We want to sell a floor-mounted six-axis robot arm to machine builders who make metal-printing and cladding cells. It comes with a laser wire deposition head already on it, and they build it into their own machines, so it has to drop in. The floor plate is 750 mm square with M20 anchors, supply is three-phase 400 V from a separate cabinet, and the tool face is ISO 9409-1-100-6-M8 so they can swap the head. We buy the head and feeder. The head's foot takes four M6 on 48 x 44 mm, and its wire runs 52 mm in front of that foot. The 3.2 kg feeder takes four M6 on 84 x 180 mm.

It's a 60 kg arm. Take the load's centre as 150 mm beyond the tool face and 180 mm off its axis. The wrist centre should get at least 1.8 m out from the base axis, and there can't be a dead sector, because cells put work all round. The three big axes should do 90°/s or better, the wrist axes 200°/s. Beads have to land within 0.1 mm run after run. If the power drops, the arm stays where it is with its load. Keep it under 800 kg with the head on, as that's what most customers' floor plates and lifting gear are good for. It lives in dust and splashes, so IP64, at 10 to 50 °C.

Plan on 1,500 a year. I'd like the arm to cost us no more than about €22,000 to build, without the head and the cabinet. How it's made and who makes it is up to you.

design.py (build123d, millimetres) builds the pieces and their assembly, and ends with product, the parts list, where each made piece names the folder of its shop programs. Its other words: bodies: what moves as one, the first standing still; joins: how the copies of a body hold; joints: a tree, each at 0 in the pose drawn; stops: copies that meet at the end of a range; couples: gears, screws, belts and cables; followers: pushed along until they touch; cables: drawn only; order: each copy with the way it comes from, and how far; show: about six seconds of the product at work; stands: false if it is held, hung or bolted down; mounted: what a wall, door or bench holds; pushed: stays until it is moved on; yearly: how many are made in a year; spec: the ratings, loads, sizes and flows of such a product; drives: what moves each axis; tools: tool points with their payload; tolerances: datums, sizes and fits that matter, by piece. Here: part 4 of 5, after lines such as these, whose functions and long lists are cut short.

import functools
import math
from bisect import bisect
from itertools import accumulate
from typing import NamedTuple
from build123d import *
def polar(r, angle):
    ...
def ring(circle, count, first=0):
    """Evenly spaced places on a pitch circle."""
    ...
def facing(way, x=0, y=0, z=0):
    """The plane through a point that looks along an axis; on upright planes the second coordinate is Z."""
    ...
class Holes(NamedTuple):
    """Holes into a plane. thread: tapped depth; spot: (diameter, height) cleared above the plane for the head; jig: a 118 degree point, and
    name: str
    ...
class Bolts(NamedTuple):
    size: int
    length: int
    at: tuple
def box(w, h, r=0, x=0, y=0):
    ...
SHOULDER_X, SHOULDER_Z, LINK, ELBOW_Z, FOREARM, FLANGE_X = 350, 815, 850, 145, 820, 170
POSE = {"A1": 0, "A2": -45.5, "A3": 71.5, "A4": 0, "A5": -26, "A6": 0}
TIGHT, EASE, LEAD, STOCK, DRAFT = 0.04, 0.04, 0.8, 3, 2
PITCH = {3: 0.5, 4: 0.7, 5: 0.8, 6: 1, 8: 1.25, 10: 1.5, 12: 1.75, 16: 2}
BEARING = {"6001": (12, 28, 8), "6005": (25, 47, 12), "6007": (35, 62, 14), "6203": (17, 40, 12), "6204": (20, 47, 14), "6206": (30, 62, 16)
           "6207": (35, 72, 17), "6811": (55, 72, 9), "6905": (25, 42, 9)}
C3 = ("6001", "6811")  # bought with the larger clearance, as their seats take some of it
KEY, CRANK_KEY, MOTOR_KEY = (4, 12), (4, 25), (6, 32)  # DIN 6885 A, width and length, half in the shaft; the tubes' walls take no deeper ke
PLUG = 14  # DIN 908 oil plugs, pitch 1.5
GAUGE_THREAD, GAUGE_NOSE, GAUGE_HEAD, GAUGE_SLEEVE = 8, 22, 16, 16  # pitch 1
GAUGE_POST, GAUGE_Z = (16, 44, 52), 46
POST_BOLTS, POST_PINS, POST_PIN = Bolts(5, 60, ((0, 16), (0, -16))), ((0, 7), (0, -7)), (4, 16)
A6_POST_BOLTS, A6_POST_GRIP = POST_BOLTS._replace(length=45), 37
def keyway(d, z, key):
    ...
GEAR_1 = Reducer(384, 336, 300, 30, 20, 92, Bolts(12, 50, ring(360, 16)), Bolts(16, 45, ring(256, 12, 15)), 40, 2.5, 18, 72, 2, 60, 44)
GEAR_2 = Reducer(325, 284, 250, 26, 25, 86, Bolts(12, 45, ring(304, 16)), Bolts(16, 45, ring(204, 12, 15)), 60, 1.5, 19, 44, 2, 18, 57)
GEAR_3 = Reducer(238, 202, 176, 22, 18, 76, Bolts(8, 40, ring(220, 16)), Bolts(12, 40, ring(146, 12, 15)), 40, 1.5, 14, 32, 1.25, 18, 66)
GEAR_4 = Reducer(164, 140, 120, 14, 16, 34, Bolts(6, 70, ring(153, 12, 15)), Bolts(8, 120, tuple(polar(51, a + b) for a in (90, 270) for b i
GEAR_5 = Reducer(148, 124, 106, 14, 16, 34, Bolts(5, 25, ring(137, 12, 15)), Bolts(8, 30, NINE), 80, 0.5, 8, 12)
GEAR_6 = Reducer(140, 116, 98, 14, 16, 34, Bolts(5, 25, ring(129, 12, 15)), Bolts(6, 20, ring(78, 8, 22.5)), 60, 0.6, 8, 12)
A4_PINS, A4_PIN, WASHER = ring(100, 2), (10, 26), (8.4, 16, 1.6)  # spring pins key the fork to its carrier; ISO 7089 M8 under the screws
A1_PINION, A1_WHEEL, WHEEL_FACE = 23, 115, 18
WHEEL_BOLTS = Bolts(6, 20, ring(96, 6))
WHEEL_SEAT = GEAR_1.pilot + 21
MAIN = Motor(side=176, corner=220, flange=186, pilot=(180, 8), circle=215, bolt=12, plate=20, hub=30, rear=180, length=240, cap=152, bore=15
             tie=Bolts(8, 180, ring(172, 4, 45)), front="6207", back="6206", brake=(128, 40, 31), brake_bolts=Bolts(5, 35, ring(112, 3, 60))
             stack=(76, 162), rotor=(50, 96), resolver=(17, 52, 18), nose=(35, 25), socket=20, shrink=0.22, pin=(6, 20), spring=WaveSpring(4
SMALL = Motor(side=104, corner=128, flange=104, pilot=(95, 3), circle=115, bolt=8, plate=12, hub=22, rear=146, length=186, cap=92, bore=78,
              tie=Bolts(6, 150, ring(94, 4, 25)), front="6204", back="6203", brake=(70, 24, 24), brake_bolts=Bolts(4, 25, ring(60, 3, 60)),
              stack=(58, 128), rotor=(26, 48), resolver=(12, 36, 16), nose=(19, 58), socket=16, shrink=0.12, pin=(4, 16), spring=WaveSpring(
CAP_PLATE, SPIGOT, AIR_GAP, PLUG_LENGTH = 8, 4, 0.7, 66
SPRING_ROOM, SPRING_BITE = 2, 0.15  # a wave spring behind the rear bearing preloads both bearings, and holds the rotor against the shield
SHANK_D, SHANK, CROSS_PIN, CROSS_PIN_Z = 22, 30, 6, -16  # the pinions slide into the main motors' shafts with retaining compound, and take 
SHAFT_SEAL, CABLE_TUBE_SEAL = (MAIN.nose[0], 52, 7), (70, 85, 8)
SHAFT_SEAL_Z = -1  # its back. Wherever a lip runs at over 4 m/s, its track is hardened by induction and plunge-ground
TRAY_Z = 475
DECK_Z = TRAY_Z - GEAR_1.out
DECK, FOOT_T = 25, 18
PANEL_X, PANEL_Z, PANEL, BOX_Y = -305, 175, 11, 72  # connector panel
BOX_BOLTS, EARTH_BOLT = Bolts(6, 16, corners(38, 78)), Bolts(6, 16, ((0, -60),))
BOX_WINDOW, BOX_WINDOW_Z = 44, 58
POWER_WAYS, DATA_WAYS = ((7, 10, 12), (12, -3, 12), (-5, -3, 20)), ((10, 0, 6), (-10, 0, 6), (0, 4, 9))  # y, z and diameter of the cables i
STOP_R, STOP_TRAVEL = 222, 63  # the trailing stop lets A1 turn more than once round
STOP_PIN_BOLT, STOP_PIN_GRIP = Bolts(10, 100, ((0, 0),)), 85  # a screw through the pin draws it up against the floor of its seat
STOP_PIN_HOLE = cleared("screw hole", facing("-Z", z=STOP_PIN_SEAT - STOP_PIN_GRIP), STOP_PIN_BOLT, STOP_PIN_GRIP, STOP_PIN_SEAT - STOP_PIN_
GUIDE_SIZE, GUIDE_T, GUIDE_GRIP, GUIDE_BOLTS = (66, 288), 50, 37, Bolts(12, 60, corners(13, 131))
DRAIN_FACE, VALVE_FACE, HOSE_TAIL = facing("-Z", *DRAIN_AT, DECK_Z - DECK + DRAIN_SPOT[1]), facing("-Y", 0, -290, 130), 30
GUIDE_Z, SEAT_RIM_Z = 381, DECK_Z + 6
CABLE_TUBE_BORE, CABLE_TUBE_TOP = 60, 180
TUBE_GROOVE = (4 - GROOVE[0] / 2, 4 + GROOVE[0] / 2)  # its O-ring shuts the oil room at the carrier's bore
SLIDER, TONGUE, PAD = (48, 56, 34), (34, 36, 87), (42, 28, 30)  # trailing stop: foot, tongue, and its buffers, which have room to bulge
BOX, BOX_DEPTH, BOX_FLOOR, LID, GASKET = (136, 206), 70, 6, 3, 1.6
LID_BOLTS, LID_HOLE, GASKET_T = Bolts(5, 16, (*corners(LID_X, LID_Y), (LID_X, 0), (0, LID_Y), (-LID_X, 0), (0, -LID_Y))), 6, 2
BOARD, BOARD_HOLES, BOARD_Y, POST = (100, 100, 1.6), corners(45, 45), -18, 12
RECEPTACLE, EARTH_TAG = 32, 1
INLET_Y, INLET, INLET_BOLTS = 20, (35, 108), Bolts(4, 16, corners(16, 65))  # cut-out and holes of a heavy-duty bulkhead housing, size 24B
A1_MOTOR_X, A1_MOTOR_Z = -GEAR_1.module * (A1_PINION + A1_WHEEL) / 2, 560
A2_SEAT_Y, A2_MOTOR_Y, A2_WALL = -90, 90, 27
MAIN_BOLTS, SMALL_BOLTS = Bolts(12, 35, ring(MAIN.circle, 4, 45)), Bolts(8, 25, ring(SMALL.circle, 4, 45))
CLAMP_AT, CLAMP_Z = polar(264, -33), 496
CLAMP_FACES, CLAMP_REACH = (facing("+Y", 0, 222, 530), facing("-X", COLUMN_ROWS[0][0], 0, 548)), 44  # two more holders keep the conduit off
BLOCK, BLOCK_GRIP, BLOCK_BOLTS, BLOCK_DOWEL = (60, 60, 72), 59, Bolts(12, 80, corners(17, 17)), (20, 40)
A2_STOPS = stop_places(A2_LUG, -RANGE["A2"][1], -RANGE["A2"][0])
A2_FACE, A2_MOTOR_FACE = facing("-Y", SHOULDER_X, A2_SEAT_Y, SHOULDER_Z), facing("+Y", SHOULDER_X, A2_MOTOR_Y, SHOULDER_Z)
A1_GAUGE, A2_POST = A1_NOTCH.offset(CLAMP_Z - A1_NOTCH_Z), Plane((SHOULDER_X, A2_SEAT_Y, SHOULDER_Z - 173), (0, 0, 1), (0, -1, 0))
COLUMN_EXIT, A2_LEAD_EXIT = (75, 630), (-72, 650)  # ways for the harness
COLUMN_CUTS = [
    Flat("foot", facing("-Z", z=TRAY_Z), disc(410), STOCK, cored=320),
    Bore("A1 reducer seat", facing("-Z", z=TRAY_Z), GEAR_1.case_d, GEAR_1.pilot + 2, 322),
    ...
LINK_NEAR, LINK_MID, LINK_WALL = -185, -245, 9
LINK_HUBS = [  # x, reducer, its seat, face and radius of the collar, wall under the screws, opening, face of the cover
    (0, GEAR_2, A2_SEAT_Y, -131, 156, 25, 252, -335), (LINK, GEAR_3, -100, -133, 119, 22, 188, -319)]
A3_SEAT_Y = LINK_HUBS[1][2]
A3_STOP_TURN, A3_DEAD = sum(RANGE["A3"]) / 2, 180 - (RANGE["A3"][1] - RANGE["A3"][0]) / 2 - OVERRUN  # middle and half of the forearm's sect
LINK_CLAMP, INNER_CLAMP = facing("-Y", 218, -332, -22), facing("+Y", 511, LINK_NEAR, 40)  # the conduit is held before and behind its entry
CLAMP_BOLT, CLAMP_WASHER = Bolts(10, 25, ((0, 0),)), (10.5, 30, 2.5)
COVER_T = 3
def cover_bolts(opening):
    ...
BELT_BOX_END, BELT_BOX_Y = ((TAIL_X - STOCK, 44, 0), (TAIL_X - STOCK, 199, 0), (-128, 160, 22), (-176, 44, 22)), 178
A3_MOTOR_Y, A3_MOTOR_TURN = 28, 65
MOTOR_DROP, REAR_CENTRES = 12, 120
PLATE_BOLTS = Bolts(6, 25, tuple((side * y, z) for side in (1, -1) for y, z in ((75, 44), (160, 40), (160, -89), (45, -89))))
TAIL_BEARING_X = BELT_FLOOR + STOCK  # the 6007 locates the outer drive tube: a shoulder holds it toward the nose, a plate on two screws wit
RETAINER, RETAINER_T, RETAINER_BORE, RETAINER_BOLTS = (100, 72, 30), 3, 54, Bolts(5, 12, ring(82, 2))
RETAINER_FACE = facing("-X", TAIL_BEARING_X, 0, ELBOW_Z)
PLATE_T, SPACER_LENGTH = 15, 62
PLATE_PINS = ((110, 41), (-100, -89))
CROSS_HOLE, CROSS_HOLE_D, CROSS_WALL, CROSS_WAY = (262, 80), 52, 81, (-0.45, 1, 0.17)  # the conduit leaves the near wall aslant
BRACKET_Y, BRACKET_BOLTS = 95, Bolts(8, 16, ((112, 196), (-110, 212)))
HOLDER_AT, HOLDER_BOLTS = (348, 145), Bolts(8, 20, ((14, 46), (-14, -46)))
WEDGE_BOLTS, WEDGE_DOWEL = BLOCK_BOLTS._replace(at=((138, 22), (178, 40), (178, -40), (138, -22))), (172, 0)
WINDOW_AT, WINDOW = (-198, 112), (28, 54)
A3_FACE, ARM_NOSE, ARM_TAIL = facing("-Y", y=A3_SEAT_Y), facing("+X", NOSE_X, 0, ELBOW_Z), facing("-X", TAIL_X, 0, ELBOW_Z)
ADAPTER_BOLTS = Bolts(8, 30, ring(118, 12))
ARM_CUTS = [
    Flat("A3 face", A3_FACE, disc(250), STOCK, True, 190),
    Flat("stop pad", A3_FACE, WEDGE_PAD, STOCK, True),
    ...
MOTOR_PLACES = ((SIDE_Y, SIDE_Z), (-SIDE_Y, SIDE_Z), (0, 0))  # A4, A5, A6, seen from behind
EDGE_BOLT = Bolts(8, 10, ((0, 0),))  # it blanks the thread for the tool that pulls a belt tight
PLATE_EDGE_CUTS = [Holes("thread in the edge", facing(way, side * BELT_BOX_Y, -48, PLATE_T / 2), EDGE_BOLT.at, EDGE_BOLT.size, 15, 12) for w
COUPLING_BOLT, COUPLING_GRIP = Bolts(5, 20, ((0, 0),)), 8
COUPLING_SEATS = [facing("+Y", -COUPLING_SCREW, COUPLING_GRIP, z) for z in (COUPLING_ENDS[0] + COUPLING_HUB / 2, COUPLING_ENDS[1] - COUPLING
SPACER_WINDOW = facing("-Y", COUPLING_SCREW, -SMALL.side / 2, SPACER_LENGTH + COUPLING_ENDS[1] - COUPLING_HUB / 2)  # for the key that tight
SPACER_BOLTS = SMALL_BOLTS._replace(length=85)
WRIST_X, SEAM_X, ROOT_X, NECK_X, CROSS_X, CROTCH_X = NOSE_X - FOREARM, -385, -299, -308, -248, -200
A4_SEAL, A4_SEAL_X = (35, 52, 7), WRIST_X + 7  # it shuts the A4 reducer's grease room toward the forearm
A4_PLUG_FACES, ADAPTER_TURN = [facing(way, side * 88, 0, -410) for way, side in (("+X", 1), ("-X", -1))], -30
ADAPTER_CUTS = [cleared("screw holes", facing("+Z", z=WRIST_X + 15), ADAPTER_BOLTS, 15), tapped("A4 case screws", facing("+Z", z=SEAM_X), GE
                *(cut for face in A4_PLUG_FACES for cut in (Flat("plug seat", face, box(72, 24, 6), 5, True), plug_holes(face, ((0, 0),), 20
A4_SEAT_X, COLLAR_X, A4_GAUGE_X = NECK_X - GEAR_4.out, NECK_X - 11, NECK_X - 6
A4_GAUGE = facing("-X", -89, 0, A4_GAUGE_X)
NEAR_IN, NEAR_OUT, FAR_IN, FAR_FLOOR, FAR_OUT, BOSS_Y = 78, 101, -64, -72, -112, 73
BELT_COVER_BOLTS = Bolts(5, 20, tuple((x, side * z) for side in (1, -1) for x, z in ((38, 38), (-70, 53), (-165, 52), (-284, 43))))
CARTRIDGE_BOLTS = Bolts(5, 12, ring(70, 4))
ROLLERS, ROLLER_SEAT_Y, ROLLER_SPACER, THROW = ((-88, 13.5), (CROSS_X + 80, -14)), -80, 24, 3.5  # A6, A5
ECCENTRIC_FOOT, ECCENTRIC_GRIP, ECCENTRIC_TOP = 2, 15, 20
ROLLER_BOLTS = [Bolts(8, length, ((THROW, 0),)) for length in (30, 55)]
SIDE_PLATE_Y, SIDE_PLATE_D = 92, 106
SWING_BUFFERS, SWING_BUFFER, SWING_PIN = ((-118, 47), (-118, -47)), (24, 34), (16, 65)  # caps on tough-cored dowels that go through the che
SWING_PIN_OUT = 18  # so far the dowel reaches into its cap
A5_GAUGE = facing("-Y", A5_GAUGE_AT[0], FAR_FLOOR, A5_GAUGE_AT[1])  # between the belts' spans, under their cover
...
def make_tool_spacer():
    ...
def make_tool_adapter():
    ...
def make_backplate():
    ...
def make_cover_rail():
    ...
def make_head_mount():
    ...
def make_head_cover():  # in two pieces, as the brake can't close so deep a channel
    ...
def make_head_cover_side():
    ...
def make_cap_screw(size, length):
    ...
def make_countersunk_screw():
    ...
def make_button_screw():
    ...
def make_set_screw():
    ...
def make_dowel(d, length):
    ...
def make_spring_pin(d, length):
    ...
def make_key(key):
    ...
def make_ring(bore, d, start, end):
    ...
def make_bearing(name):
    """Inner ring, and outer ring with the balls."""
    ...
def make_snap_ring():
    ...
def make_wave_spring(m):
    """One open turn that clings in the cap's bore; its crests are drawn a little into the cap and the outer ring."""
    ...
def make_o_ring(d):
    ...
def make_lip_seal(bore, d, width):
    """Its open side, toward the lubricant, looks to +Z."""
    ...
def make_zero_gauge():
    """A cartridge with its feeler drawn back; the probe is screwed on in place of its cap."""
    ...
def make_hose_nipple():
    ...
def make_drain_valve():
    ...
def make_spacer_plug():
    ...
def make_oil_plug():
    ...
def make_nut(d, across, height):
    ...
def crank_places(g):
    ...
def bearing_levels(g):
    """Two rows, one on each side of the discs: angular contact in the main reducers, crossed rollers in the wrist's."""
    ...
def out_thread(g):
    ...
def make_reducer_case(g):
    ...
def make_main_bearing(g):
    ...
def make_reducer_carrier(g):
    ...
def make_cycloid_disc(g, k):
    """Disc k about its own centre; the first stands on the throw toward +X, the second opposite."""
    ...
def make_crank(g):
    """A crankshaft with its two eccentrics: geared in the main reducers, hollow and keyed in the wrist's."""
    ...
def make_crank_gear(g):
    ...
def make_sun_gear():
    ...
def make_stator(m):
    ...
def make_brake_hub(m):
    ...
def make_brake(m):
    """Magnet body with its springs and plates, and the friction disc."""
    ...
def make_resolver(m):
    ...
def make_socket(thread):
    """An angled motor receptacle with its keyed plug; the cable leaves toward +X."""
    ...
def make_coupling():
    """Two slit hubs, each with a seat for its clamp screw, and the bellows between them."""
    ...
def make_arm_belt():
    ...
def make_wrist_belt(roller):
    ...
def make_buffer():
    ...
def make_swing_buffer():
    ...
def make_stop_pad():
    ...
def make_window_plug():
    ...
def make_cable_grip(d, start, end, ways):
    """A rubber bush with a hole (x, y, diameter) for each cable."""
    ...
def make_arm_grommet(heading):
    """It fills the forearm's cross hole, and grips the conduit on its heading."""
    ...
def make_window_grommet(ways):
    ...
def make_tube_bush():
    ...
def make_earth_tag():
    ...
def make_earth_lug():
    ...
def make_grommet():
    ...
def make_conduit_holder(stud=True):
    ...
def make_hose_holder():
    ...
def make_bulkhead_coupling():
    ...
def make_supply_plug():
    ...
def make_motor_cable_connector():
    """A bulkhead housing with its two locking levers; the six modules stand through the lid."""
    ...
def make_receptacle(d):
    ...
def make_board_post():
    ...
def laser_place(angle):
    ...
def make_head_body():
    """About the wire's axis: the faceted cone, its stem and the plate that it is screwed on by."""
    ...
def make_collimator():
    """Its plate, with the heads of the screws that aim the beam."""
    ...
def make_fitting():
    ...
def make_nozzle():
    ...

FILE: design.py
def make_wire_feeder():
    with BuildPart() as part:
        extrude(outline(box(100, 200, 6)), 6)
        extrude(outline(box(56, 150, 8)), 190)
        add(rod(44, 0, 60, Plane((0, 75, 90), (1, 0, 0), (0, 1, 0))))
        machine([Holes("screw holes", facing("+Z", z=6), FEEDER_BOLTS.at, 6.6, 7)])
    return part.part


# ---------------------------------------------------------------- places

FLOOR = Rot(0, 0, -90)
UPPER = FLOOR * Pos(SHOULDER_X, 0, SHOULDER_Z) * Rot(0, POSE["A2"], 0)
FORE = UPPER * Pos(LINK, 0, 0) * Rot(0, POSE["A3"], 0)
WRIST = FORE * Pos(FOREARM, 0, ELBOW_Z)
SWING = WRIST * Rot(0, POSE["A5"], 0)
TOOL = SWING * Pos(FLANGE_X, 0, 0)
FLIP = Rot(180, 0, 0)


def on(frame, way, x=0, y=0, z=0):
    return frame * facing(way, x, y, z).location


def up(z):
    return Pos(0, 0, z)


def spin(angle):
    return Rot(0, 0, angle)


def point(frame, x=0, y=0, z=0):
    return [round(v, 4) for v in (frame * Pos(x, y, z)).position]


def way(frame, x=0, y=0, z=1):
    return [round(v, 7) for v in (frame * Pos(x, y, z)).position - frame.position]


GEARS = (GEAR_1, GEAR_2, GEAR_3, GEAR_4, GEAR_5, GEAR_6)
CARRIER = [FLOOR * up(TRAY_Z), on(UPPER, "+Y", y=A2_SEAT_Y), on(UPPER, "+Y", LINK, A3_SEAT_Y), on(WRIST, "-X", A4_SEAT_X), on(WRIST, "-Y", y=SWING_SEAT), on(SWING, "-X", A6_SEAT_X)]
CASE_TURN = [0, -POSE["A2"], POSE["A3"], 0, -POSE["A5"], 0]
CASE = [c * spin(a) for c, a in zip(CARRIER, CASE_TURN)]
CRANK = [[c * Pos(*p) * spin(g.pins * a) for p in crank_places(g)] for g, c, a in zip(GEARS, CARRIER, CASE_TURN)]
DISC = [[c * Pos(*polar(side * g.throw, g.pins * a)) for side in (1, -1)] for g, c, a in zip(GEARS, CARRIER, CASE_TURN)]
MAINS = [FLOOR * Pos(A1_MOTOR_X, 0, A1_MOTOR_Z), FLOOR * A2_MOTOR_FACE.location * spin(90), on(FORE, "+Y", y=A3_MOTOR_Y) * spin(-A3_MOTOR_TURN)]
MAIN_ROTORS = [MAINS[0], on(UPPER, "+Y", y=A2_MOTOR_Y), on(UPPER, "+Y", LINK, A3_MOTOR_Y)]
MAIN_PLUG_TURN, SMALL_PLUG_TURN = (180, 180, 0), (-90, -90, -90)
TAIL, RETAINER_AT = FORE * ARM_TAIL.location, FORE * RETAINER_FACE.location
SMALLS = [TAIL * Pos(x, y, PLATE_T + (0 if x else SPACER_LENGTH)) * spin(-90) for x, y in MOTOR_PLACES]
SMALL_ROTORS = [m * spin(-90) for m in SMALLS]
POWER = [m * power_face(size).location * spin(a) for size, places, turns in ((MAIN, MAINS, MAIN_PLUG_TURN), (SMALL, SMALLS, SMALL_PLUG_TURN)) for m, a in zip(places, turns)]
SIGNAL = [m * signal_face(size).location * spin(a) for size, places, turns in ((MAIN, MAINS, MAIN_PLUG_TURN), (SMALL, SMALLS, (180, 0, 180))) for m, a in zip(places, turns)]
LINE, OUTPUT = on(WRIST, "+X"), on(SWING, "+X")
CROSS = [on(WRIST, "+Y", x) for x in (CROSS_X, 0)]
HOLLOW = [on(WRIST, "-Y", x) for x in (CROSS_X, 0)]
A5_INPUT, SLEEVES = CROSS[1] * spin(-GEAR_5.pins * CASE_TURN[4]), [HOLLOW[0], on(SWING, "-Y")]
SHAFTS = [(LINE, OUTER_TUBE), (LINE, MIDDLE_TUBE), (LINE, INNER_SHAFT), (CROSS[0], CROSS_SHAFT), (A5_INPUT, A5_SHAFT), (OUTPUT, A6_SHAFT), *((s, HOLLOW_SHAFT) for s in SLEEVES)]
KEY_PLACES = {**{name: [f * keyway(*k).on.location for f, shape in SHAFTS for k in KEYS[shape] if k[2] == key] for name, key in (("Key", KEY), ("Crank key", CRANK_KEY))},
              "Motor key": [r * keyway(*MOTOR_KEYWAY).on.location for r in SMALL_ROTORS[:2]]}
ECCENTRICS = [on(WRIST, "-Y", x, ROLLER_SEAT_Y - lift, z) for (x, z), lift in zip(ROLLERS, (0, ROLLER_SPACER))]
AT_6001 = [LINE * up(A5_BELT_X), LINE * up(CROSS_X - 46), CROSS[0] * up(MITRE_COVER.start), *(c * up(A6_BELT_Y - 25) for c in CROSS)]
AT_6005 = [LINE * up(NECK_X - 12), *(h * up(CARTRIDGE.inside[1][1]) for h in HOLLOW)]
AT_6905 = [LINE * up(A4_BELT_X), *(h * up(CARTRIDGE.start) for h in HOLLOW), *(e * up(ECCENTRIC_FOOT + k * BEARING["6905"][2]) for e in ECCENTRICS for k in (0, 1))]
SHIMS = [LINE * up(CROSS_X - 38), CROSS[0] * up(MITRES["cross"].back), OUTPUT * up(A6_OUT_X - 51), *(c * up(A5_BELT_Y) for c in CROSS)]  # they take the thrust and set the mesh
OUTER_PULLEY = LINE * up(A4_BELT_X + PULLEY_LENGTH) * FLIP
NARROW = [CROSS[0] * up(A5_BELT_Y) * FLIP, A5_INPUT * up(A5_BELT_Y - NARROW_LENGTH)]
AT_6206 = [*(m * up(back_seat(MAIN)) for m in MAINS), OUTPUT * up(A6_BEARING_X)]
GUIDE_AT, STOP_PIN_AT = FLOOR * Pos(-STOP_R, 0, GUIDE_Z), FLOOR * Pos(STOP_R, 0, TRAY_Z)
BOXES = [on(FLOOR, "-X", PANEL_X, y, PANEL_Z) for y in (BOX_Y, -BOX_Y)]
LIDS = [b * up(BOX_DEPTH + GASKET) for b in BOXES]
GLANDS = [on(FLOOR, "-Y", COLUMN_EXIT[0], -130, COLUMN_EXIT[1]), on(FLOOR, "+Y", A2_LEAD_EXIT[0], 160, A2_LEAD_EXIT[1])]
BOARD_AT = BOXES[1] * Pos(0, BOARD_Y, BOX_FLOOR + POST)
INLET_AT = LIDS[0] * Pos(0, INLET_Y)
HOLDERS = [FLOOR * Pos(*CLAMP_AT, CLAMP_Z), *(FLOOR * face.location * spin(-90) for face in CLAMP_FACES), UPPER * LINK_CLAMP.location * spin(115)]
INNER_HOLDER = UPPER * INNER_CLAMP.location * up(-LINK_WALL) * FLIP * spin(-90)
BLOCKS = [FLOOR * A2_FACE.location * Pos(x, z) * spin(angle + 90 * (side + 1)) for x, z, angle, side in A2_STOPS]
WEDGE_AT = FORE * A3_FACE.location * spin(A3_STOP_TURN)
BUFFERS = [*(b * BLOCK_CUTS[1].on.location for b in BLOCKS), *(WEDGE_AT * c.on.location for c in WEDGE_BUFFERS)]
SWING_STOPS = [on(WRIST, "+Y", x, FAR_IN, z) for x, z in SWING_BUFFERS]
ADAPTER_AT = LINE * spin(ADAPTER_TURN)
POSTS = [FLOOR * A2_POST.location, SWING * A6_POST.location]
GAUGE_SLEEVES = [LINE * A4_GAUGE.location, WRIST * A5_GAUGE.location]
GAUGES = [FLOOR * A1_GAUGE.location, POSTS[0] * POST_GAUGE.location, WEDGE_AT * WEDGE_GAUGE.location, *(s * up(GAUGE_SLEEVE) for s in GAUGE_SLEEVES), POSTS[1] * A6_POST_GAUGE.location]
PLUGS, VENTS = ([f * c.on.location * Pos(*p) for f, cuts in ((FLOOR, COLUMN_CUTS), (FORE, ARM_CUTS), (WRIST, FORK_CUTS), (SWING, SWING_CUTS), (ADAPTER_AT, ADAPTER_CUTS))
                 for c in cuts if kind in c.name for p in c.at] for kind in ("oil plug", "vent plug"))
DRAIN, VALVE = FLOOR * DRAIN_FACE.location, FLOOR * VALVE_FACE.location
STATOR_PINS = [m * pin_face(size).location * up(-size.pin[1]) for size, places in ((MAIN, MAINS), (SMALL, SMALLS)) for m in places]
PLATE_EDGE = TAIL * PLATE_EDGE_CUTS[1].on.location  # the link arm passes close by the other edge
COUPLING_CLAMPS = [SMALL_ROTORS[2] * seat.location for seat in COUPLING_SEATS]
SPACER_PLUG = TAIL * up(PLATE_T) * SPACER_WINDOW.location
COVERS = [on(UPPER, "-Y", hub[0], hub[7]) for hub in LINK_HUBS]
WINDOWS = [on(FORE, name, WINDOW_AT[0], side * (BELT_BOX_Y - 1), WINDOW_AT[1]) for name, side in (("+Y", 1), ("-Y", -1))]
BRACKET_AT = on(FORE, "+Y", y=BRACKET_Y + BRACKET_T)
COUPLING_AT = [BRACKET_AT * Pos(-x, z) for x, z in COUPLINGS]
PLUG_AT = BRACKET_AT * Pos(-HOOD_AT[0], HOOD_AT[1])
HOLDER = on(FORE, "-Y", HOLDER_AT[0], A3_SEAT_Y, HOLDER_AT[1])
BELT_COVER_AT = on(WRIST, "-Y", y=FAR_OUT - GASKET)
FACE = on(TOOL, "+X")
BACK = FACE * up(BACK_X + BACK_T)
WIRE = TOOL * Pos(HEAD_X, 0, 0)
HOOD_SCREWS = [on(TOOL, name, BACK_X + BACK_T + RAIL_SCREW_Z, side * (TOOL_Y + HOOD_T), z) for name, side in (("+Y", 1), ("-Y", -1)) for z in RAILS_Z]
BOARD_BOLTS = Bolts(3, 6, BOARD_HOLES)


def copies(places, piece):
    return [place * piece for place in places]


def screws(places, bolts, seat=0):
    """The screws of a pattern, at each of some places."""
    return copies([place * Pos(*p, seat) for place in places for p in bolts.at], make_cap_screw(bolts.size, bolts.length))


def case_screws(k):
    return screws([CASE[k] * FLIP], GEARS[k].case_bolts, GEARS[k].flange)


def carrier_screws(k, grip):
    g = GEARS[k]
    return copies([CARRIER[k] * Pos(*p, -g.out - grip) * FLIP for p in g.out_bolts.at], make_cap_screw(*g.out_bolts[:2]))


def main_bearings(k):
    levels = bearing_levels(GEARS[k])
    return copies([CASE[k] * up(z - levels[0]) for z in levels], make_main_bearing(GEARS[k]))


def crank_gears(k):
    g = GEARS[k]
    return copies([CARRIER[k] * Pos(*p) * spin(120 * i + 180 + 180 / g.wheel) for i, p in enumerate(crank_places(g))], make_crank_gear(g))


if __name__ == "__main__":
    assembly = Compound(children=[
        FLOOR * make_base_frame(),  # Base frame-1
        FLOOR * up(DECK_Z) * make_cable_tube(),  # Cable tube-1
        FLOOR * up(DECK_Z + sum(TUBE_GROOVE) / 2) * make_o_ring(GEAR_1.bore),  # Cable tube O-ring-1
        *copies([FLOOR * up(DECK_Z - DECK) * FLIP, FLOOR * up(DECK_Z + CABLE_TUBE_TOP)], make_tube_bush()),  # Cable tube bush
        GUIDE_AT * make_stop_guide(),  # Stop guide-1
        GUIDE_AT * make_trailing_stop(),  # Trailing stop-1
        *copies([GUIDE_AT * Pos(0, side * (STOP_TRAVEL + (SLIDER[1] + PAD[1]) / 2)) for side in (1, -1)], make_stop_pad()),  # A1 buffer
        *screws([GUIDE_AT], GUIDE_BOLTS, GUIDE_GRIP),  # Guide screw
        DRAIN * make_hose_nipple(),  # Drain nipple-1
        VALVE * make_drain_valve(),  # Drain valve-1
        *copies(BOXES, make_junction_box()),  # Junction box
        *screws(BOXES, BOX_BOLTS, BOX_FLOOR),  # Box screw
        BOXES[0] * Pos(0, BOX_WINDOW_Z) * make_window_grommet(POWER_WAYS),  # Power grommet-1
        BOXES[1] * Pos(0, BOX_WINDOW_Z) * make_window_grommet(DATA_WAYS),  # Data grommet-1
        GLANDS[0] * make_cable_grip(69.4, 22, 38, ((0, 0, 48),)),  # Conduit grommet-1
        GLANDS[1] * make_cable_grip(36.2, 46, 60, ((-2, -6, 12), (2, 8, 6))),  # Lead grommet-1
        INLET_AT * Pos(*INLET_BOLTS.at[-1]) * make_earth_tag(),  # Earth tag-1
        BOXES[0] * Pos(*EARTH_BOLT.at[0], BOX_FLOOR) * make_earth_lug(),  # Earth lug-1
        *screws(BOXES[:1], EARTH_BOLT, BOX_FLOOR + 2),  # Earth screw
        *copies([b * up(BOX_DEPTH) for b in BOXES], make_box_gasket()),  # Box gasket
        LIDS[0] * make_power_box_lid(),  # Power box lid-1
        LIDS[1] * make_box_lid(),  # Box lid-1
        *screws(LIDS, LID_BOLTS, LID),  # Lid screw
        INLET_AT * up(LID) * make_motor_cable_connector(),  # Motor cable connector-1
        *screws([INLET_AT], INLET_BOLTS, LID + 4),  # Motor connector screw
        *copies([INLET_AT * Pos(*p, -tag) * FLIP for p, tag in zip(INLET_BOLTS.at, (0, 0, 0, EARTH_TAG))], make_nut(4, 7, 5)),  # Motor connector nut
        LIDS[1] * Pos(0, BOX_WINDOW_Z, LID) * make_receptacle(36),  # Data cable connector-1
        LIDS[1] * Pos(0, BOX_WINDOW_Z, -6) * make_nut(RECEPTACLE, 38, 6),  # Connector nut-1
        *copies([BOARD_AT * Pos(*p, -POST) for p in BOARD_HOLES], make_board_post()),  # Board post
        BOARD_AT * make_resolver_board(),  # Resolver board-1
        *screws([BOARD_AT], BOARD_BOLTS, BOARD[2]),  # Board screw
        FLOOR * make_rotating_column(),  # Rotating column-1

        STOP_PIN_AT * make_a1_stop_pin(),  # A1 stop pin-1
        *screws([STOP_PIN_AT * STOP_PIN_HOLE.on.location], STOP_PIN_BOLT),  # Stop pin screw
        FLOOR * up(A1_MOTOR_Z) * FLIP * make_lip_seal(*CABLE_TUBE_SEAL),  # Cable tube seal-1
        *copies(HOLDERS, make_conduit_holder()),  # Conduit holder
        INNER_HOLDER * make_conduit_holder(stud=False),  # Inner conduit holder-1
        UPPER * INNER_CLAMP.location * make_ring(*CLAMP_WASHER[:2], 0, CLAMP_WASHER[2]),  # Inner holder washer-1
        *screws([UPPER * INNER_CLAMP.location], CLAMP_BOLT, CLAMP_WASHER[2]),  # Inner holder screw
        UPPER * make_link_arm(),  # Link arm-1
        COVERS[0] * make_shoulder_cover(),  # Shoulder cover-1
        COVERS[1] * make_elbow_cover(),  # Elbow cover-1
        COVERS[1] * make_grommet(),  # Grommet-1
        *[s for place, hub in zip(COVERS, LINK_HUBS) for s in screws([place], cover_bolts(hub[6]), COVER_T)],  # Cover screw
        FORE * make_forearm_housing(),  # Forearm housing-1
        *copies(WINDOWS, make_window_plug()),  # Window plug
        FORE * Pos(CROSS_HOLE[0], -CROSS_WALL, CROSS_HOLE[1]) * make_arm_grommet((0, 1, 0)),  # Arm inlet grommet-1
        FORE * Pos(CROSS_HOLE[0], CROSS_WALL, CROSS_HOLE[1]) * make_arm_grommet(CROSS_WAY),  # Arm outlet grommet-1
        *copies(BLOCKS, make_stop_block()),  # Stop block
        *screws(BLOCKS, BLOCK_BOLTS, BLOCK_GRIP),  # Stop block screw
        WEDGE_AT * make_stop_wedge(),  # Stop wedge-1
        *screws([WEDGE_AT], WEDGE_BOLTS, BLOCK_GRIP),  # Stop wedge screw
        *copies([b * up(-BLOCK_DOWEL[1] / 2) for b in (*BLOCKS, WEDGE_AT * Pos(*WEDGE_DOWEL))], make_dowel(*BLOCK_DOWEL)),  # Stop dowel
        *copies(BUFFERS, make_buffer()),  # Stop buffer
        *copies(GAUGES, make_zero_gauge()),  # Zero gauge
        *copies(GAUGE_SLEEVES, make_ring(GAUGE_THREAD + 0.2, 12, 0, GAUGE_SLEEVE)),  # Gauge sleeve
        POSTS[0] * make_gauge_post(),  # Gauge post-1
        POSTS[1] * make_a6_gauge_post(),  # A6 gauge post-1
        *copies([post * Pos(*p, -POST_PIN[1] / 2) for post in POSTS for p in POST_PINS], make_spring_pin(*POST_PIN)),  # Gauge pin
        *screws(POSTS[:1], POST_BOLTS, GAUGE_POST[2]),  # Gauge screw
        *screws(POSTS[1:], A6_POST_BOLTS, A6_POST_GRIP),  # A6 gauge screw
        *copies(PLUGS, make_oil_plug()),  # Oil plug
        *copies(VENTS, make_oil_plug()),  # Vent plug
        CASE[0] * make_reducer_case(GEAR_1),  # A1 reducer case-1
        CARRIER[0] * make_reducer_carrier(GEAR_1),  # A1 reducer carrier-1
        *main_bearings(0),  # A1 main bearing
        DISC[0][0] * make_cycloid_disc(GEAR_1, 0),  # A1 front disc-1
        DISC[0][1] * make_cycloid_disc(GEAR_1, 1),  # A1 rear disc-1
        *copies(CRANK[0], make_crank(GEAR_1)),  # A1 crank
        *crank_gears(0),  # A1 crank gear
        CASE[0] * up(8) * make_o_ring(GEAR_1.case_d),  # A1 O-ring-1
        *case_screws(0),  # A1 case screw
        *carrier_screws(0, DECK),  # A1 carrier screw
        CASE[1] * make_reducer_case(GEAR_2),  # A2 reducer case-1
        CARRIER[1] * make_reducer_carrier(GEAR_2),  # A2 reducer carrier-1
        *main_bearings(1),  # A2 main bearing
        DISC[1][0] * make_cycloid_disc(GEAR_2, 0),  # A2 front disc-1
        DISC[1][1] * make_cycloid_disc(GEAR_2, 1),  # A2 rear disc-1
        *copies(CRANK[1], make_crank(GEAR_2)),  # A2 crank
        *crank_gears(1),  # A2 crank gear
        CASE[1] * up(8) * make_o_ring(GEAR_2.case_d),  # A2 O-ring-1
        *case_screws(1),  # A2 case screw
        *carrier_screws(1, LINK_HUBS[0][5]),  # A2 carrier screw
        CASE[2] * make_reducer_case(GEAR_3),  # A3 reducer case-1
        CARRIER[2] * make_reducer_carrier(GEAR_3),  # A3 reducer carrier-1
        *main_bearings(2),  # A3 main bearing
        DISC[2][0] * make_cycloid_disc(GEAR_3, 0),  # A3 front disc-1
        DISC[2][1] * make_cycloid_disc(GEAR_3, 1),  # A3 rear disc-1
        *copies(CRANK[2], make_crank(GEAR_3)),  # A3 crank
        *crank_gears(2),  # A3 crank gear
        CASE[2] * up(8) * make_o_ring(GEAR_3.case_d),  # A3 O-ring-1
        *case_screws(2),  # A3 case screw
        *carrier_screws(2, LINK_HUBS[1][5]),  # A3 carrier screw
        CASE[3] * make_reducer_case(GEAR_4),  # A4 reducer case-1
        CARRIER[3] * make_reducer_carrier(GEAR_4),  # A4 reducer carrier-1
        *main_bearings(3),  # A4 main bearing
        DISC[3][0] * make_cycloid_disc(GEAR_4, 0),  # A4 front disc-1
        DISC[3][1] * make_cycloid_disc(GEAR_4, 1),  # A4 rear disc-1
        *copies(CRANK[3], make_crank(GEAR_4)),  # A4 crank
        CASE[3] * up(8) * make_o_ring(GEAR_4.case_d),  # A4 O-ring-1
        *case_screws(3),  # A4 case screw
        *carrier_screws(3, CROTCH_X - NECK_X + WASHER[2]),  # A4 carrier screw
        *copies([on(WRIST, "-X", CROTCH_X) * Pos(*p) * FLIP for p in GEAR_4.out_bolts.at], make_ring(*WASHER[:2], 0, WASHER[2])),  # A4 carrier washer
        *copies([on(WRIST, "-X", NECK_X + A4_PIN[1] / 2) * Pos(*p) for p in A4_PINS], make_spring_pin(*A4_PIN)),  # A4 carrier pin
        CASE[4] * make_reducer_case(GEAR_5),  # A5 reducer case-1
        CARRIER[4] * make_reducer_carrier(GEAR_5),  # A5 reducer carrier-1
        *main_bearings(4),  # A5 main bearing
        DISC[4][0] * make_cycloid_disc(GEAR_5, 0),  # A5 front disc-1
        DISC[4][1] * make_cycloid_disc(GEAR_5, 1),  # A5 rear disc-1
        *copies(CRANK[4], make_crank(GEAR_5)),  # A5 crank
        CASE[4] * up(8) * make_o_ring(GEAR_5.case_d),  # A5 O-ring-1
        *case_screws(4),  # A5 case screw
        *carrier_screws(4, SIDE_PLATE_Y + 5 - NEAR_IN),  # A5 carrier screw
        CASE[5] * make_reducer_case(GEAR_6),  # A6 reducer case-1
        CARRIER[5] * make_reducer_carrier(GEAR_6),  # A6 reducer carrier-1
        *main_bearings(5),  # A6 main bearing
        DISC[5][0] * make_cycloid_disc(GEAR_6, 0),  # A6 front disc-1
        DISC[5][1] * make_cycloid_disc(GEAR_6, 1),  # A6 rear disc-1
        *copies(CRANK[5], make_crank(GEAR_6)),  # A6 crank
        CASE[5] * up(8) * make_o_ring(GEAR_6.case_d),  # A6 O-ring-1
        *case_screws(5),  # A6 case screw
        *carrier_screws(5, FLANGE_T - 7),  # A6 carrier screw
        CARRIER[0] * make_sun_gear(),  # A1 sun gear-1
        CARRIER[0] * up(WHEEL_SEAT) * make_centre_wheel(),  # Centre wheel-1
        *screws([CARRIER[0]], WHEEL_BOLTS, WHEEL_SEAT + 11),  # Centre wheel screw
        *copies(MAINS, make_main_motor_shield()),  # Main motor shield
        *copies(MAINS, make_main_motor_housing()),  # Main motor housing
        *copies(MAINS, make_main_motor_cap()),  # Main motor cap
        *copies(MAIN_ROTORS, make_main_motor_shaft()),  # Main motor shaft
        *copies(MAINS, make_stator(MAIN)),  # Main motor stator
        *copies(STATOR_PINS[:3], make_dowel(*MAIN.pin)),  # Stator pin
        *copies(MAINS, make_ring(*MAIN.rotor, *MAIN.stack)),  # Main motor rotor
        *copies(MAINS, make_brake(MAIN)[0]),  # Main brake
        *copies(MAINS, make_brake(MAIN)[1]),  # Main brake disc
        *copies(MAINS, make_brake_hub(MAIN)),  # Main brake hub
        *screws(MAINS, MAIN.brake_bolts, MAIN.hub + brake_grip(MAIN)),  # Main brake screw
        *copies(MAINS, make_resolver(MAIN)[0]),  # Main resolver stator
        *copies(MAINS, make_resolver(MAIN)[1]),  # Main resolver rotor
        *copies(MAINS, make_wave_spring(MAIN)),  # Main wave spring
        *screws(MAINS, MAIN.tie, MAIN.rear + CAP_PLATE),  # Main tie screw
        *screws(MAINS, MAIN_BOLTS, MAIN.plate),  # Main motor screw
        *copies([m * up(SHAFT_SEAL_Z) * FLIP for m in MAINS], make_lip_seal(*SHAFT_SEAL)),  # Shaft seal
        *copies([m * up(-4) for m in MAINS], make_o_ring(MAIN.pilot[0])),  # Motor O-ring
        MAIN_ROTORS[0] * make_a1_pinion(),  # A1 pinion-1
        MAIN_ROTORS[1] * make_a2_pinion(),  # A2 pinion-1
        MAIN_ROTORS[2] * make_a3_pinion(),  # A3 pinion-1
        *copies([on(r, "+X", -16, 0, CROSS_PIN_Z) for r in MAIN_ROTORS], make_spring_pin(CROSS_PIN, 32)),  # Cross pin
        *copies(SMALLS, make_wrist_motor_shield()),  # Wrist motor shield
        *copies(SMALLS, make_wrist_motor_housing()),  # Wrist motor housing
        *copies(SMALLS, make_wrist_motor_cap()),  # Wrist motor cap
        *copies(SMALL_ROTORS, make_wrist_motor_shaft()),  # Wrist motor shaft
        *copies(SMALLS, make_stator(SMALL)),  # Wrist motor stator
        *copies(STATOR_PINS[3:], make_dowel(*SMALL.pin)),  # Wrist stator pin
        *copies(SMALLS, make_ring(*SMALL.rotor, *SMALL.stack)),  # Wrist motor rotor
        *copies(SMALLS, make_brake(SMALL)[0]),  # Wrist brake
        *copies(SMALLS, make_brake(SMALL)[1]),  # Wrist brake disc
        *copies(SMALLS, make_brake_hub(SMALL)),  # Wrist brake hub
        *screws(SMALLS, SMALL.brake_bolts, SMALL.hub + brake_grip(SMALL)),  # Wrist brake screw
        *copies(SMALLS, make_resolver(SMALL)[0]),  # Wrist resolver stator
        *copies(SMALLS, make_resolver(SMALL)[1]),  # Wrist resolver rotor
        *copies(SMALLS, make_wave_spring(SMALL)),  # Wrist wave spring
        *screws(SMALLS, SMALL.tie, SMALL.rear + CAP_PLATE),  # Wrist tie screw
        *screws(SMALLS[:2], SMALL_BOLTS, SMALL.plate),  # Wrist motor screw
        *screws(SMALLS[2:], SPACER_BOLTS, SMALL.plate),  # Spacer screw
        *copies(POWER[:3], make_socket(MAIN.socket)),  # Main power connector
        *copies(POWER[3:], make_socket(SMALL.socket)),  # Wrist power connector
        *copies(SIGNAL, make_socket(SMALL.socket)),  # Resolver connector
        RETAINER_AT * make_bearing_retainer(),  # Bearing retainer-1
        *screws([RETAINER_AT], RETAINER_BOLTS, RETAINER_T),  # Retainer screw
        TAIL * make_motor_plate(),  # Motor plate-1
        *screws([TAIL], PLATE_BOLTS, PLATE_T),  # Motor plate screw
        *screws([PLATE_EDGE], EDGE_BOLT),  # Blanking screw
        *copies([TAIL * Pos(*p, -10) for p in PLATE_PINS], make_dowel(6, 20)),  # Motor plate dowel
        TAIL * up(PLATE_T) * make_motor_spacer(),  # Motor spacer-1
        SPACER_PLUG * make_spacer_plug(),  # Spacer plug-1
        SMALL_ROTORS[2] * make_coupling(),  # Shaft coupling-1
        *screws(COUPLING_CLAMPS, COUPLING_BOLT),  # Coupling screw
        SMALL_ROTORS[0] * up(-PLATE_T - 2 - PULLEYS["motor"].hub) * FLIP * make_motor_pulley(),  # Motor pulley-1
        SMALL_ROTORS[1] * up(-PLATE_T - 2) * FLIP * make_short_motor_pulley(),  # Short motor pulley-1
        OUTER_PULLEY * make_outer_tube_pulley(),  # Outer tube pulley-1
        LINE * up(A5_BELT_X + PULLEY_LENGTH) * FLIP * make_middle_tube_pulley(),  # Middle tube pulley-1
        SLEEVES[1] * up(PULLEY_LENGTH - A6_BELT_Y) * FLIP * make_driven_pulley(),  # Driven pulley-1
        HOLLOW[0] * up(-A6_BELT_Y) * make_driving_pulley(),  # Driving pulley-1
        *copies(NARROW, make_narrow_pulley()),  # Narrow pulley
        *copies([*(p * SET_SCREW.on.location for p in NARROW), OUTER_PULLEY * LOCK_SCREW.on.location], make_set_screw()),  # Pulley set screw
        *copies(SHIMS, make_ring(12.1, 18, 0, 1)),  # Shim
        LINE * up(NEEDLE_X) * make_ring(NEEDLE[0] + EASE, NEEDLE[1] + TIGHT, 0, NEEDLE[2]),  # Needle bearing-1
        LINE * up(A4_SEAL_X) * make_lip_seal(*A4_SEAL),  # A4 input seal-1
        LINE * up(TUBE_END - TUBE_SEAL[2]) * make_lip_seal(*TUBE_SEAL),  # Tube seal-1
        *copies([h * up(CARTRIDGE_SEAL_Z) * FLIP for h in HOLLOW], make_lip_seal(*CARTRIDGE_SEAL)),  # Cartridge seal
        *copies([s * up(HOLLOW_START + BORE_SEAL[2]) * FLIP for s in SLEEVES], make_lip_seal(*BORE_SEAL)),  # Bore seal
        *copies(ECCENTRICS, make_roller_eccentric()),  # Roller eccentric
        ECCENTRICS[1] * Pos(THROW, 0) * make_ring(8.4, 20, -ROLLER_SPACER, 0),  # Roller spacer-1
        *screws(ECCENTRICS[:1], ROLLER_BOLTS[0], ECCENTRIC_GRIP),  # A6 roller screw
        *screws(ECCENTRICS[1:], ROLLER_BOLTS[1], ECCENTRIC_GRIP),  # A5 roller screw
        *copies([LINE * up(x + 2.5) * spin(a) for x, a in ((A4_BELT_X, 180 + MOTOR_DROP), (A5_BELT_X, -MOTOR_DROP))], make_arm_belt()),  # Arm belt
        HOLLOW[1] * up(2.5 - A5_BELT_Y) * make_wrist_belt(ROLLERS[1]),  # A5 belt-1
        HOLLOW[1] * up(5 - A6_BELT_Y) * make_wrist_belt(ROLLERS[0]),  # A6 belt-1
        LINE * make_outer_drive_tube(),  # Outer drive tube-1
        LINE * make_middle_drive_tube(),  # Middle drive tube-1
        LINE * make_inner_drive_shaft(),  # Inner drive shaft-1
        CROSS[0] * make_cross_shaft(),  # Cross shaft-1
        A5_INPUT * make_a5_input_shaft(),  # A5 input shaft-1
        OUTPUT * make_a6_input_shaft(),  # A6 input shaft-1
        *copies(SLEEVES, make_hollow_shaft()),  # Hollow shaft
        *copies(KEY_PLACES["Key"], make_key(KEY)),  # Key
        *copies(KEY_PLACES["Crank key"], make_key(CRANK_KEY)),  # Crank key
        *copies(KEY_PLACES["Motor key"], make_key(MOTOR_KEY)),  # Motor key
        *copies(HOLLOW, make_bearing_cartridge()),  # Bearing cartridge
        *copies([h * Pos(*p, 5 - FAR_FLOOR) for h in HOLLOW for p in CARTRIDGE_BOLTS.at], make_countersunk_screw()),  # Cartridge screw
        *copies([LINE * up(CROSS_X) * FLIP, OUTPUT], make_small_mitre_gear()),  # Small mitre gear
        *copies(SLEEVES, make_hollow_mitre_gear()),  # Hollow mitre gear
        LINE * up(CROSS_X) * FLIP * make_tube_mitre_gear(),  # Tube mitre gear-1
        CROSS[0] * make_cross_mitre_gear(),  # Cross mitre gear-1
        *copies(AT_6001, make_bearing("6001")[0]),  # Bearing 6001 inner ring
        *copies(AT_6001, make_bearing("6001")[1]),  # Bearing 6001 outer ring
        *copies(AT_6005, make_bearing("6005")[0]),  # Bearing 6005 inner ring
        *copies(AT_6005, make_bearing("6005")[1]),  # Bearing 6005 outer ring
        *copies([LINE * up(TAIL_BEARING_X - FOREARM)], make_bearing("6007")[0]),  # Bearing 6007 inner ring
        *copies([LINE * up(TAIL_BEARING_X - FOREARM)], make_bearing("6007")[1]),  # Bearing 6007 outer ring
        *copies([m * up(back_seat(SMALL)) for m in SMALLS], make_bearing("6203")[0]),  # Bearing 6203 inner ring
        *copies([m * up(back_seat(SMALL)) for m in SMALLS], make_bearing("6203")[1]),  # Bearing 6203 outer ring
        *copies([m * up(front_seat(SMALL)) for m in SMALLS], make_bearing("6204")[0]),  # Bearing 6204 inner ring
        *copies([m * up(front_seat(SMALL)) for m in SMALLS], make_bearing("6204")[1]),  # Bearing 6204 outer ring
        *copies(AT_6206, make_bearing("6206")[0]),  # Bearing 6206 inner ring
        *copies(AT_6206, make_bearing("6206")[1]),  # Bearing 6206 outer ring
        *copies([m * up(front_seat(MAIN)) for m in MAINS], make_bearing("6207")[0]),  # Bearing 6207 inner ring
        *copies([m * up(front_seat(MAIN)) for m in MAINS], make_bearing("6207")[1]),  # Bearing 6207 outer ring
        *copies([HOLLOW[1] * up(-FAR_BEARING_Y)], make_bearing("6811")[0]),  # Bearing 6811 inner ring
        *copies([HOLLOW[1] * up(-FAR_BEARING_Y)], make_bearing("6811")[1]),  # Bearing 6811 outer ring
        on(SWING, "+Y", y=FAR_BEARING_Y) * make_snap_ring(),  # Snap ring-1
        on(SWING, "+Y", y=SWING_BACK) * make_lip_seal(*SWING_SEAL),  # Swing seal-1
        *copies(AT_6905, make_bearing("6905")[0]),  # Bearing 6905 inner ring
        *copies(AT_6905, make_bearing("6905")[1]),  # Bearing 6905 outer ring
        ADAPTER_AT * make_wrist_adapter(),  # Wrist adapter-1
        *screws([LINE], ADAPTER_BOLTS, WRIST_X + 15),  # Adapter screw
        LINE * make_wrist_housing(),  # Wrist housing-1
        WRIST * make_wrist_fork(),  # Wrist fork-1
        LINE * up(NECK_X) * make_locating_ring(),  # Locating ring-1
        BELT_COVER_AT * make_belt_cover(),  # Belt cover-1
        BELT_COVER_AT * up(-GASKET) * make_belt_cover_gasket(),  # Belt cover gasket-1
        *screws([BELT_COVER_AT], BELT_COVER_BOLTS, 8),  # Belt cover screw
        CROSS[0] * make_mitre_cover(),  # Mitre cover-1
        CROSS[1] * spin(180) * make_side_plate(),  # Side plate-1
        *copies(SWING_STOPS, make_swing_buffer()),  # A5 buffer
        *copies([s * up(SWING_PIN_OUT - SWING_PIN[1]) for s in SWING_STOPS], make_dowel(*SWING_PIN)),  # A5 stop pin
        SWING * make_swing_housing(),  # Swing housing-1
        FACE * make_tool_flange(),  # Tool flange-1
        FACE * Pos(*TOOL_PIN[0], -7) * make_dowel(8, 36),  # Flange pin-1
        FACE * make_tool_spacer(),  # Tool spacer-1
        FACE * make_tool_adapter(),  # Tool adapter-1
        *screws([FACE], TOOL_BOLTS, BACK_X - 9),  # Tool screw
        FACE * make_backplate(),  # Backplate-1
        *screws([BACK], BACK_BOLTS),  # Backplate screw
        *copies([BACK * Pos(0, z) for z in RAILS_Z], make_cover_rail()),  # Cover rail
        *screws([BACK * Pos(0, z) for z in RAILS_Z], RAIL_BOLTS, RAIL[1]),  # Rail screw
        BACK * Pos(0, MOUNT_Z) * make_head_mount(),  # Head mount-1
        *screws([BACK * Pos(0, MOUNT_Z)], MOUNT_BOLTS, MOUNT_SEAT),  # Mount screw
        WIRE * make_head_body(),  # Deposition head-1
        *copies([WIRE * laser_place(a) for a in LASERS], make_collimator()),  # Collimator
        *copies([WIRE * laser_place(a) for a in LASERS], make_fitting()),  # Gas fitting
        WIRE * make_nozzle(),  # Nozzle-1
        *copies([WIRE * face.location for face in STEM_SCREWS], make_button_screw()),  # Stem screw
        *copies([WIRE * Pos(*p) for p in ring(92, 3)], make_ring(12, 22, -192, -184)),  # Beam window
        *screws([BACK * Pos(0, MOUNT_Z)], HEAD_BOLTS, MOUNT[2] + 8),  # Head screw
        BACK * Pos(0, FEEDER_Z) * make_wire_feeder(),  # Wire feeder-1
        *screws([BACK * Pos(0, FEEDER_Z)], FEEDER_BOLTS, 6),  # Feeder screw
        TOOL * make_head_cover(),  # Head cover-1
        TOOL * make_head_cover_side(),  # Head cover side-1
        *copies(HOOD_SCREWS, make_button_screw()),  # Head cover screw
        FORE * make_supply_bracket(),  # Supply bracket-1
        *screws([BRACKET_AT], BRACKET_BOLTS._replace(at=[(-x, z) for x, z in BRACKET_BOLTS.at])),  # Bracket screw
        COUPLING_AT[0] * make_bulkhead_coupling(),  # Air coupling-1
        COUPLING_AT[1] * make_bulkhead_coupling(),  # Water coupling-1
        *copies(COUPLING_AT[2:], make_bulkhead_coupling()),  # Bus connector
        *copies([c * up(-BRACKET_T - 6) for c in COUPLING_AT], make_nut(16, 22, 6)),  # Coupling nut
        PLUG_AT * make_supply_plug(),  # Supply plug-1
        *screws([PLUG_AT], HOOD_BOLTS, 3),  # Supply plug screw
        *copies([PLUG_AT * Pos(*p, -BRACKET_T) * FLIP for p in HOOD_BOLTS.at], make_nut(4, 7, 5)),  # Supply plug nut
        HOLDER * make_hose_holder(),  # Hose holder-1
        *screws([HOLDER], HOLDER_BOLTS, 10),  # Holder screw
        FORE * Plane(BAND_AT, z_dir=BAND_WAY).location * make_ring(35, 38, -5, 5),  # Conduit tie-1
    ])


# ---------------------------------------------------------------- the product

ORANGE, BLACK, GREY = "#ec6a25 paint", "black paint", "dark grey paint"

MADE = {
    ("ductile iron", BLACK): ["Base frame"],
    ("ductile iron", ORANGE): ["Rotating column", "Link arm"],
    ("aluminium A356", ORANGE): ["Forearm housing", "Wrist fork", "Swing housing", "Belt cover"],
    ("aluminium A356", BLACK): ["Junction box", "Main motor shield", "Main motor cap", "Wrist motor shield", "Wrist motor cap"],
    ("aluminium 6063-T6", BLACK): ["Main motor housing", "Wrist motor housing"],
    ("aluminium 6061-T6", ORANGE): ["Motor plate", "Wrist adapter", "Wrist housing", "Mitre cover"],
    ("aluminium 6061-T6", BLACK): ["Motor spacer", "Tool spacer"],
    ("aluminium 6061-T6", "aluminium"): ["Tool adapter", "Backplate", "Cover rail", "Head mount"],
    ("aluminium 5052-H32", GREY): ["Head cover", "Head cover side"],
    ("steel DC01", ORANGE): ["Shoulder cover", "Elbow cover"],
    ("steel DC01", BLACK): ["Supply bracket", "Box lid", "Power box lid"],
    ("steel DC01", "blackened steel"): ["Bearing retainer"],
    ("steel C45", ORANGE): ["Stop block", "Stop wedge", "Side plate"],
    ("steel C45", "blackened steel"): ["Stop guide", "Gauge post", "A6 gauge post", "Roller eccentric", "Motor pulley", "Short motor pulley", "Outer tube pulley", "Middle tube pulley", "Driven pulley", "Driving pulley", "Narrow pulley"],
    ("steel C45", "steel"): ["Cable tube", "Main motor shaft", "Wrist motor shaft", "Bearing cartridge"],
    ("alloy steel 42CrMo4", "steel"): ["Outer drive tube", "Middle drive tube", "Inner drive shaft", "Cross shaft", "A5 input shaft", "A6 input shaft", "Hollow shaft", "Centre wheel"],
    ("alloy steel 42CrMo4", "blackened steel"): ["Tool flange", "Trailing stop", "A1 stop pin"],
    ("case-hardening steel 16MnCr5", "steel"): ["A1 pinion", "A2 pinion", "A3 pinion"],
    ("rubber NBR", "black rubber"): ["Box gasket", "Belt cover gasket"],
    ("FR4", "green plastic"): ["Resolver board"],
    ("steel DC01", "steel"): ["Locating ring"]}
# Cap screws are of class 12.9 and go in with thread lock, which also seals the threads that open into an oil room; metal faces without a gasket or O-ring
# are closed with flange sealant. Neither is listed as a join
SCREWS = {  # pattern, and how often it is used
    "Stop pin screw": (STOP_PIN_BOLT, 1), "Retainer screw": (RETAINER_BOLTS, 1), "A6 gauge screw": (A6_POST_BOLTS, 1),
    "Guide screw": (GUIDE_BOLTS, 1), "Box screw": (BOX_BOLTS, 2), "Earth screw": (EARTH_BOLT, 1), "Lid screw": (LID_BOLTS, 2), "Board screw": (BOARD_BOLTS, 1), "Cover screw": (cover_bolts(0), 2),
    "Stop block screw": (BLOCK_BOLTS, 2), "Stop wedge screw": (WEDGE_BOLTS, 1), "Gauge screw": (POST_BOLTS, 1), "Centre wheel screw": (WHEEL_BOLTS, 1), "Main brake screw": (MAIN.brake_bolts, 3),
    "Main tie screw": (MAIN.tie, 3), "Main motor screw": (MAIN_BOLTS, 3), "Wrist brake screw": (SMALL.brake_bolts, 3), "Wrist tie screw": (SMALL.tie, 3),
    "Wrist motor screw": (SMALL_BOLTS, 2), "Spacer screw": (SPACER_BOLTS, 1), "Motor plate screw": (PLATE_BOLTS, 1), "Adapter screw": (ADAPTER_BOLTS, 1),
    "Belt cover screw": (BELT_COVER_BOLTS, 1), "Blanking screw": (EDGE_BOLT, 1), "Tool screw": (TOOL_BOLTS, 1), "Backplate screw": (BACK_BOLTS, 1),
    "Rail screw": (RAIL_BOLTS, 3), "Mount screw": (MOUNT_BOLTS, 1), "Head screw": (HEAD_BOLTS, 1), "Feeder screw": (FEEDER_BOLTS, 1), "Bracket screw": (BRACKET_BOLTS, 1),
    "Supply plug screw": (HOOD_BOLTS, 1), "Holder screw": (HOLDER_BOLTS, 1), "Cartridge screw": (CARTRIDGE_BOLTS, 2), "Motor connector screw": (INLET_BOLTS, 1),
    "A6 roller screw": (ROLLER_BOLTS[0], 1), "A5 roller screw": (ROLLER_BOLTS[1], 1), "Inner holder screw": (CLAMP_BOLT, 1), "Coupling screw": (COUPLING_BOLT, 2),
    **{f"A{k} {side} screw": (bolts, 1) for k, g in enumerate(GEARS, 1) for side, bolts in (("case", g.case_bolts), ("carrier", g.out_bolts))}}
PAINTED = ("A2 case screw", "A3 case screw", "A4 carrier screw", "A5 case screw", "A5 carrier screw", "A6 case screw", "Belt cover screw", "Blanking screw")
SUN_RATIO = [1 + g.pins * g.wheel / g.sun for g in GEARS[:3]]
RATIO = [SUN_RATIO[0] * A1_WHEEL / A1_PINION, *SUN_RATIO[1:], GEAR_4.pins - 1, GEAR_5.pins, GEAR_6.pins - 1]


def bought(name, finish="steel", material="steel", grams=None, threads=()):
    return {"bought": name, "finish": finish, "material": material, **({"grams": grams} if grams else {}), **({"threads": list(threads)} if threads else {})}


def thread(male, d, pitch, start, end, at=(0, 0)):
    return {"male": male, "d": d, "pitch": pitch, "from": [*at, start], "to": [*at, end]}


def reducer_pieces(k):
    g = GEARS[k - 1]
    name = f"{'two-stage ' if g.module else ''}cycloidal reducer {g.flange_d} mm, ratio {SUN_RATIO[k - 1] if g.module else RATIO[k - 1]:.0f}:1, with its main bearings and output seal, lost motion 1 arcmin"
    holes = [thread(False, g.out_bolts.size, PITCH[g.out_bolts.size], -g.out, out_thread(g) - g.out, p) for p in g.out_bolts.at]
    return {f"A{k} reducer case": bought(name, ORANGE), f"A{k} reducer carrier": bought(name, threads=holes),
            **{f"A{k} {part}": bought(name) for part in ("main bearing", "front disc", "rear disc", "crank", *(["crank gear"] if g.module else []))},
            **({"A1 sun gear": bought(name, threads=[thread(False, WHEEL_BOLTS.size, 1, WHEEL_SEAT, WHEEL_SEAT - 12, p) for p in WHEEL_BOLTS.at])} if k == 1 else {})}


PIECES = {
    **{name: {"folder": name.lower().replace(" ", "_"), "material": material, "finish": finish} for (material, finish), names in MADE.items() for name in names},
    **{name: {"bought": f"ISO4762 M{bolts.size}x{bolts.length}", "finish": ORANGE if name in PAINTED else "blackened steel"} for name, (bolts, _) in SCREWS.items()},
    **{name: piece for k in range(1, 7) for name, piece in reducer_pieces(k).items()},
    **{f"Bearing {name} {side} ring": bought(f"ball bearing {name} 2RS{' C3' * (name in C3)}") for name in BEARING for side in ("inner", "outer")},
    **{f"A{k} O-ring": bought(f"O-ring {g.case_d - 3}x2 FKM", "black rubber", "rubber FKM") for k, g in enumerate(GEARS, 1)},
    "Cartridge screw": {"bought": "ISO10642 M5x12"}, "Head cover screw": {"bought": "ISO7380 M4x10", "finish": "blackened steel"}, "Stem screw": {"bought": "ISO7380 M4x10"},
    "Stop dowel": {"bought": "ISO2338 20x40"}, "Motor plate dowel": {"bought": "ISO2338 6x20"}, "Flange pin": {"bought": "ISO2338 8x36"},
    "Stator pin": {"bought": "ISO2338 6x20", "finish": "blackened steel"}, "Wrist stator pin": {"bought": "ISO2338 4x16", "finish": "blackened steel"}, "A5 stop pin": bought("case-hardened dowel pin ISO 8734 B 16x65"),
    "Cross pin": bought("spring pin ISO 8752 6x32"), "A4 carrier pin": bought("spring pin ISO 8752 10x26"), "Gauge pin": bought("spring pin ISO 8752 4x16"),
    "Pulley set screw": {"bought": "ISO4026 M4x10"}, "Supply plug nut": {"bought": "ISO10511 M4"}, "Motor connector nut": {"bought": "ISO10511 M4"},
    "A4 carrier washer": {"bought": "ISO7089 M8", "finish": ORANGE}, "Inner holder washer": bought("washer ISO 7093 M10"),
    "Key": bought("parallel key DIN 6885 A 4x4x12"), "Crank key": bought("parallel key DIN 6885 A 4x4x25"), "Motor key": bought("parallel key DIN 6885 A 6x6x32"),
    "Shim": bought("shim ring DIN 988 12x18x1"), "Roller spacer": bought("spacer sleeve 8.4x20x24"), "Gauge sleeve": bought("spacer sleeve 8.2x12x16"),
    "Zero gauge": bought("mastering gauge cartridge M8x1 with sprung feeler and cap", "stainless steel", "stainless steel", threads=[thread(True, GAUGE_THREAD, 1, 0, -GAUGE_NOSE)]),
    "Snap ring": {**bought("snap ring BR 72, circlip for a bore of 72", "blackened steel", "spring steel"), "flexible": True},
    **{f"{word} wave spring": {**bought(f"wave spring washer for a bearing of {BEARING[m.back][1]}, free height {m.spring.free}, {m.spring.newtons} N at {SPRING_ROOM} mm", material="spring steel"), "flexible": True}
       for word, m in (("Main", MAIN), ("Wrist", SMALL))},
    "Needle bearing": bought("drawn cup needle bearing HK 1214-2RS"),
    **{f"{name} mitre gear": bought(f"case-hardened and ground Zerol mitre gear, module {MITRE_MODULE}, {MITRES[key].teeth} teeth, bore {MITRES[key].bore} with keyway")
       for name, key in (("Small", "inner"), ("Hollow", "hollow"), ("Tube", "tube"), ("Cross", "cross"))},
    "Cable tube O-ring": bought("O-ring 68x2 FKM", "black rubber", "rubber FKM"),
    "Motor O-ring": bought("O-ring 177x2 FKM", "black rubber", "rubber FKM"),
    **{f"{name} seal": bought("radial lip seal {}x{}x{} FKM".format(*size), "black rubber", "rubber FKM") for name, size in (
        ("Shaft", SHAFT_SEAL), ("Cable tube", CABLE_TUBE_SEAL), ("A4 input", A4_SEAL), ("Tube", TUBE_SEAL), ("Cartridge", CARTRIDGE_SEAL), ("Bore", BORE_SEAL), ("Swing", SWING_SEAL))},
    "Oil plug": bought("magnetic screw plug DIN 908 M14x1.5 with bonded seal", threads=[thread(True, PLUG, 1.5, 0, -12)]),  # A1 to A3 run in oil; the wrist runs in fluid grease
    "Vent plug": bought("screw plug DIN 908 M14x1.5 with bonded seal", ORANGE, threads=[thread(True, PLUG, 1.5, 0, -12)]),
    "Spacer plug": bought("screw plug DIN 908 M16x1.5 with bonded seal", "blackened steel", threads=[thread(True, 16, 1.5, 0, -10)]),
    "Drain nipple": bought("push-on hose nipple M14x1.5 for 10 mm hose, with bonded seal", "brass", "brass", threads=[thread(True, PLUG, 1.5, 0, -12)]),
    "Drain valve": bought("oil drain valve M14x1.5 with push-on tail for 10 mm hose and magnetic cap", "brass", "brass", threads=[thread(True, PLUG, 1.5, 0, -12)]),
    "Main motor stator": bought("frameless servomotor stator 150 mm, 400 V, 26 N m rated at standstill, 65 N m peak, 5 kW at 3250 rpm, with winding sensor", "copper", grams=9500),
    "Main motor rotor": bought("frameless servomotor magnet rotor 96 mm, 4000 rpm", grams=3500),
    "Wrist motor stator": bought("frameless servomotor stator 78 mm, 400 V 1.3 kW, 5.2 N m rated, 14 N m peak, with winding sensor", "copper", grams=1500),
    "Wrist motor rotor": bought("frameless servomotor magnet rotor 48 mm, 4500 rpm", grams=680),
    **dict.fromkeys(("Main brake", "Main brake disc"), bought("spring-applied holding brake 24 V 32 W, 50 N m")),
    **dict.fromkeys(("Wrist brake", "Wrist brake disc"), bought("spring-applied holding brake 24 V 15 W, 7 N m")),
    "Main brake hub": bought("splined hub, bore 40, for a holding brake"), "Wrist brake hub": bought("splined hub, bore 24, for a holding brake"),
    "Main resolver stator": bought("frameless resolver stator size 21, 7 V 10 kHz", grams=140), "Main resolver rotor": bought("frameless resolver rotor size 21", grams=90),
    "Wrist resolver stator": bought("frameless resolver stator size 15, 7 V 10 kHz", grams=60), "Wrist resolver rotor": bought("frameless resolver rotor size 15", grams=35),
    "Main power connector": bought("angled M23 power connector with keyed plug, 630 V 30 A", "nickel", "brass", 160, [thread(True, MAIN.socket, 1.5, 0, -6)]),
    "Wrist power connector": bought("angled M17 power connector with keyed plug, 630 V 14 A", "nickel", "brass", 90, [thread(True, SMALL.socket, 1.5, 0, -6)]),
    "Resolver connector": bought("angled M17 signal connector with keyed plug, 12 poles", "nickel", "brass", 90, [thread(True, SMALL.socket, 1.5, 0, -6)]),
    "Motor cable connector": bought("heavy-duty modular connector size 24B with gasket, 830 V 40 A, six modules of 3 power and 4 signal poles", "grey paint", "aluminium", 450),
    "Data cable connector": bought("keyed panel connector, 12 poles, 24 V", "nickel", "brass", 150, [thread(True, RECEPTACLE, 1.5, 0, -LID - 12)]),
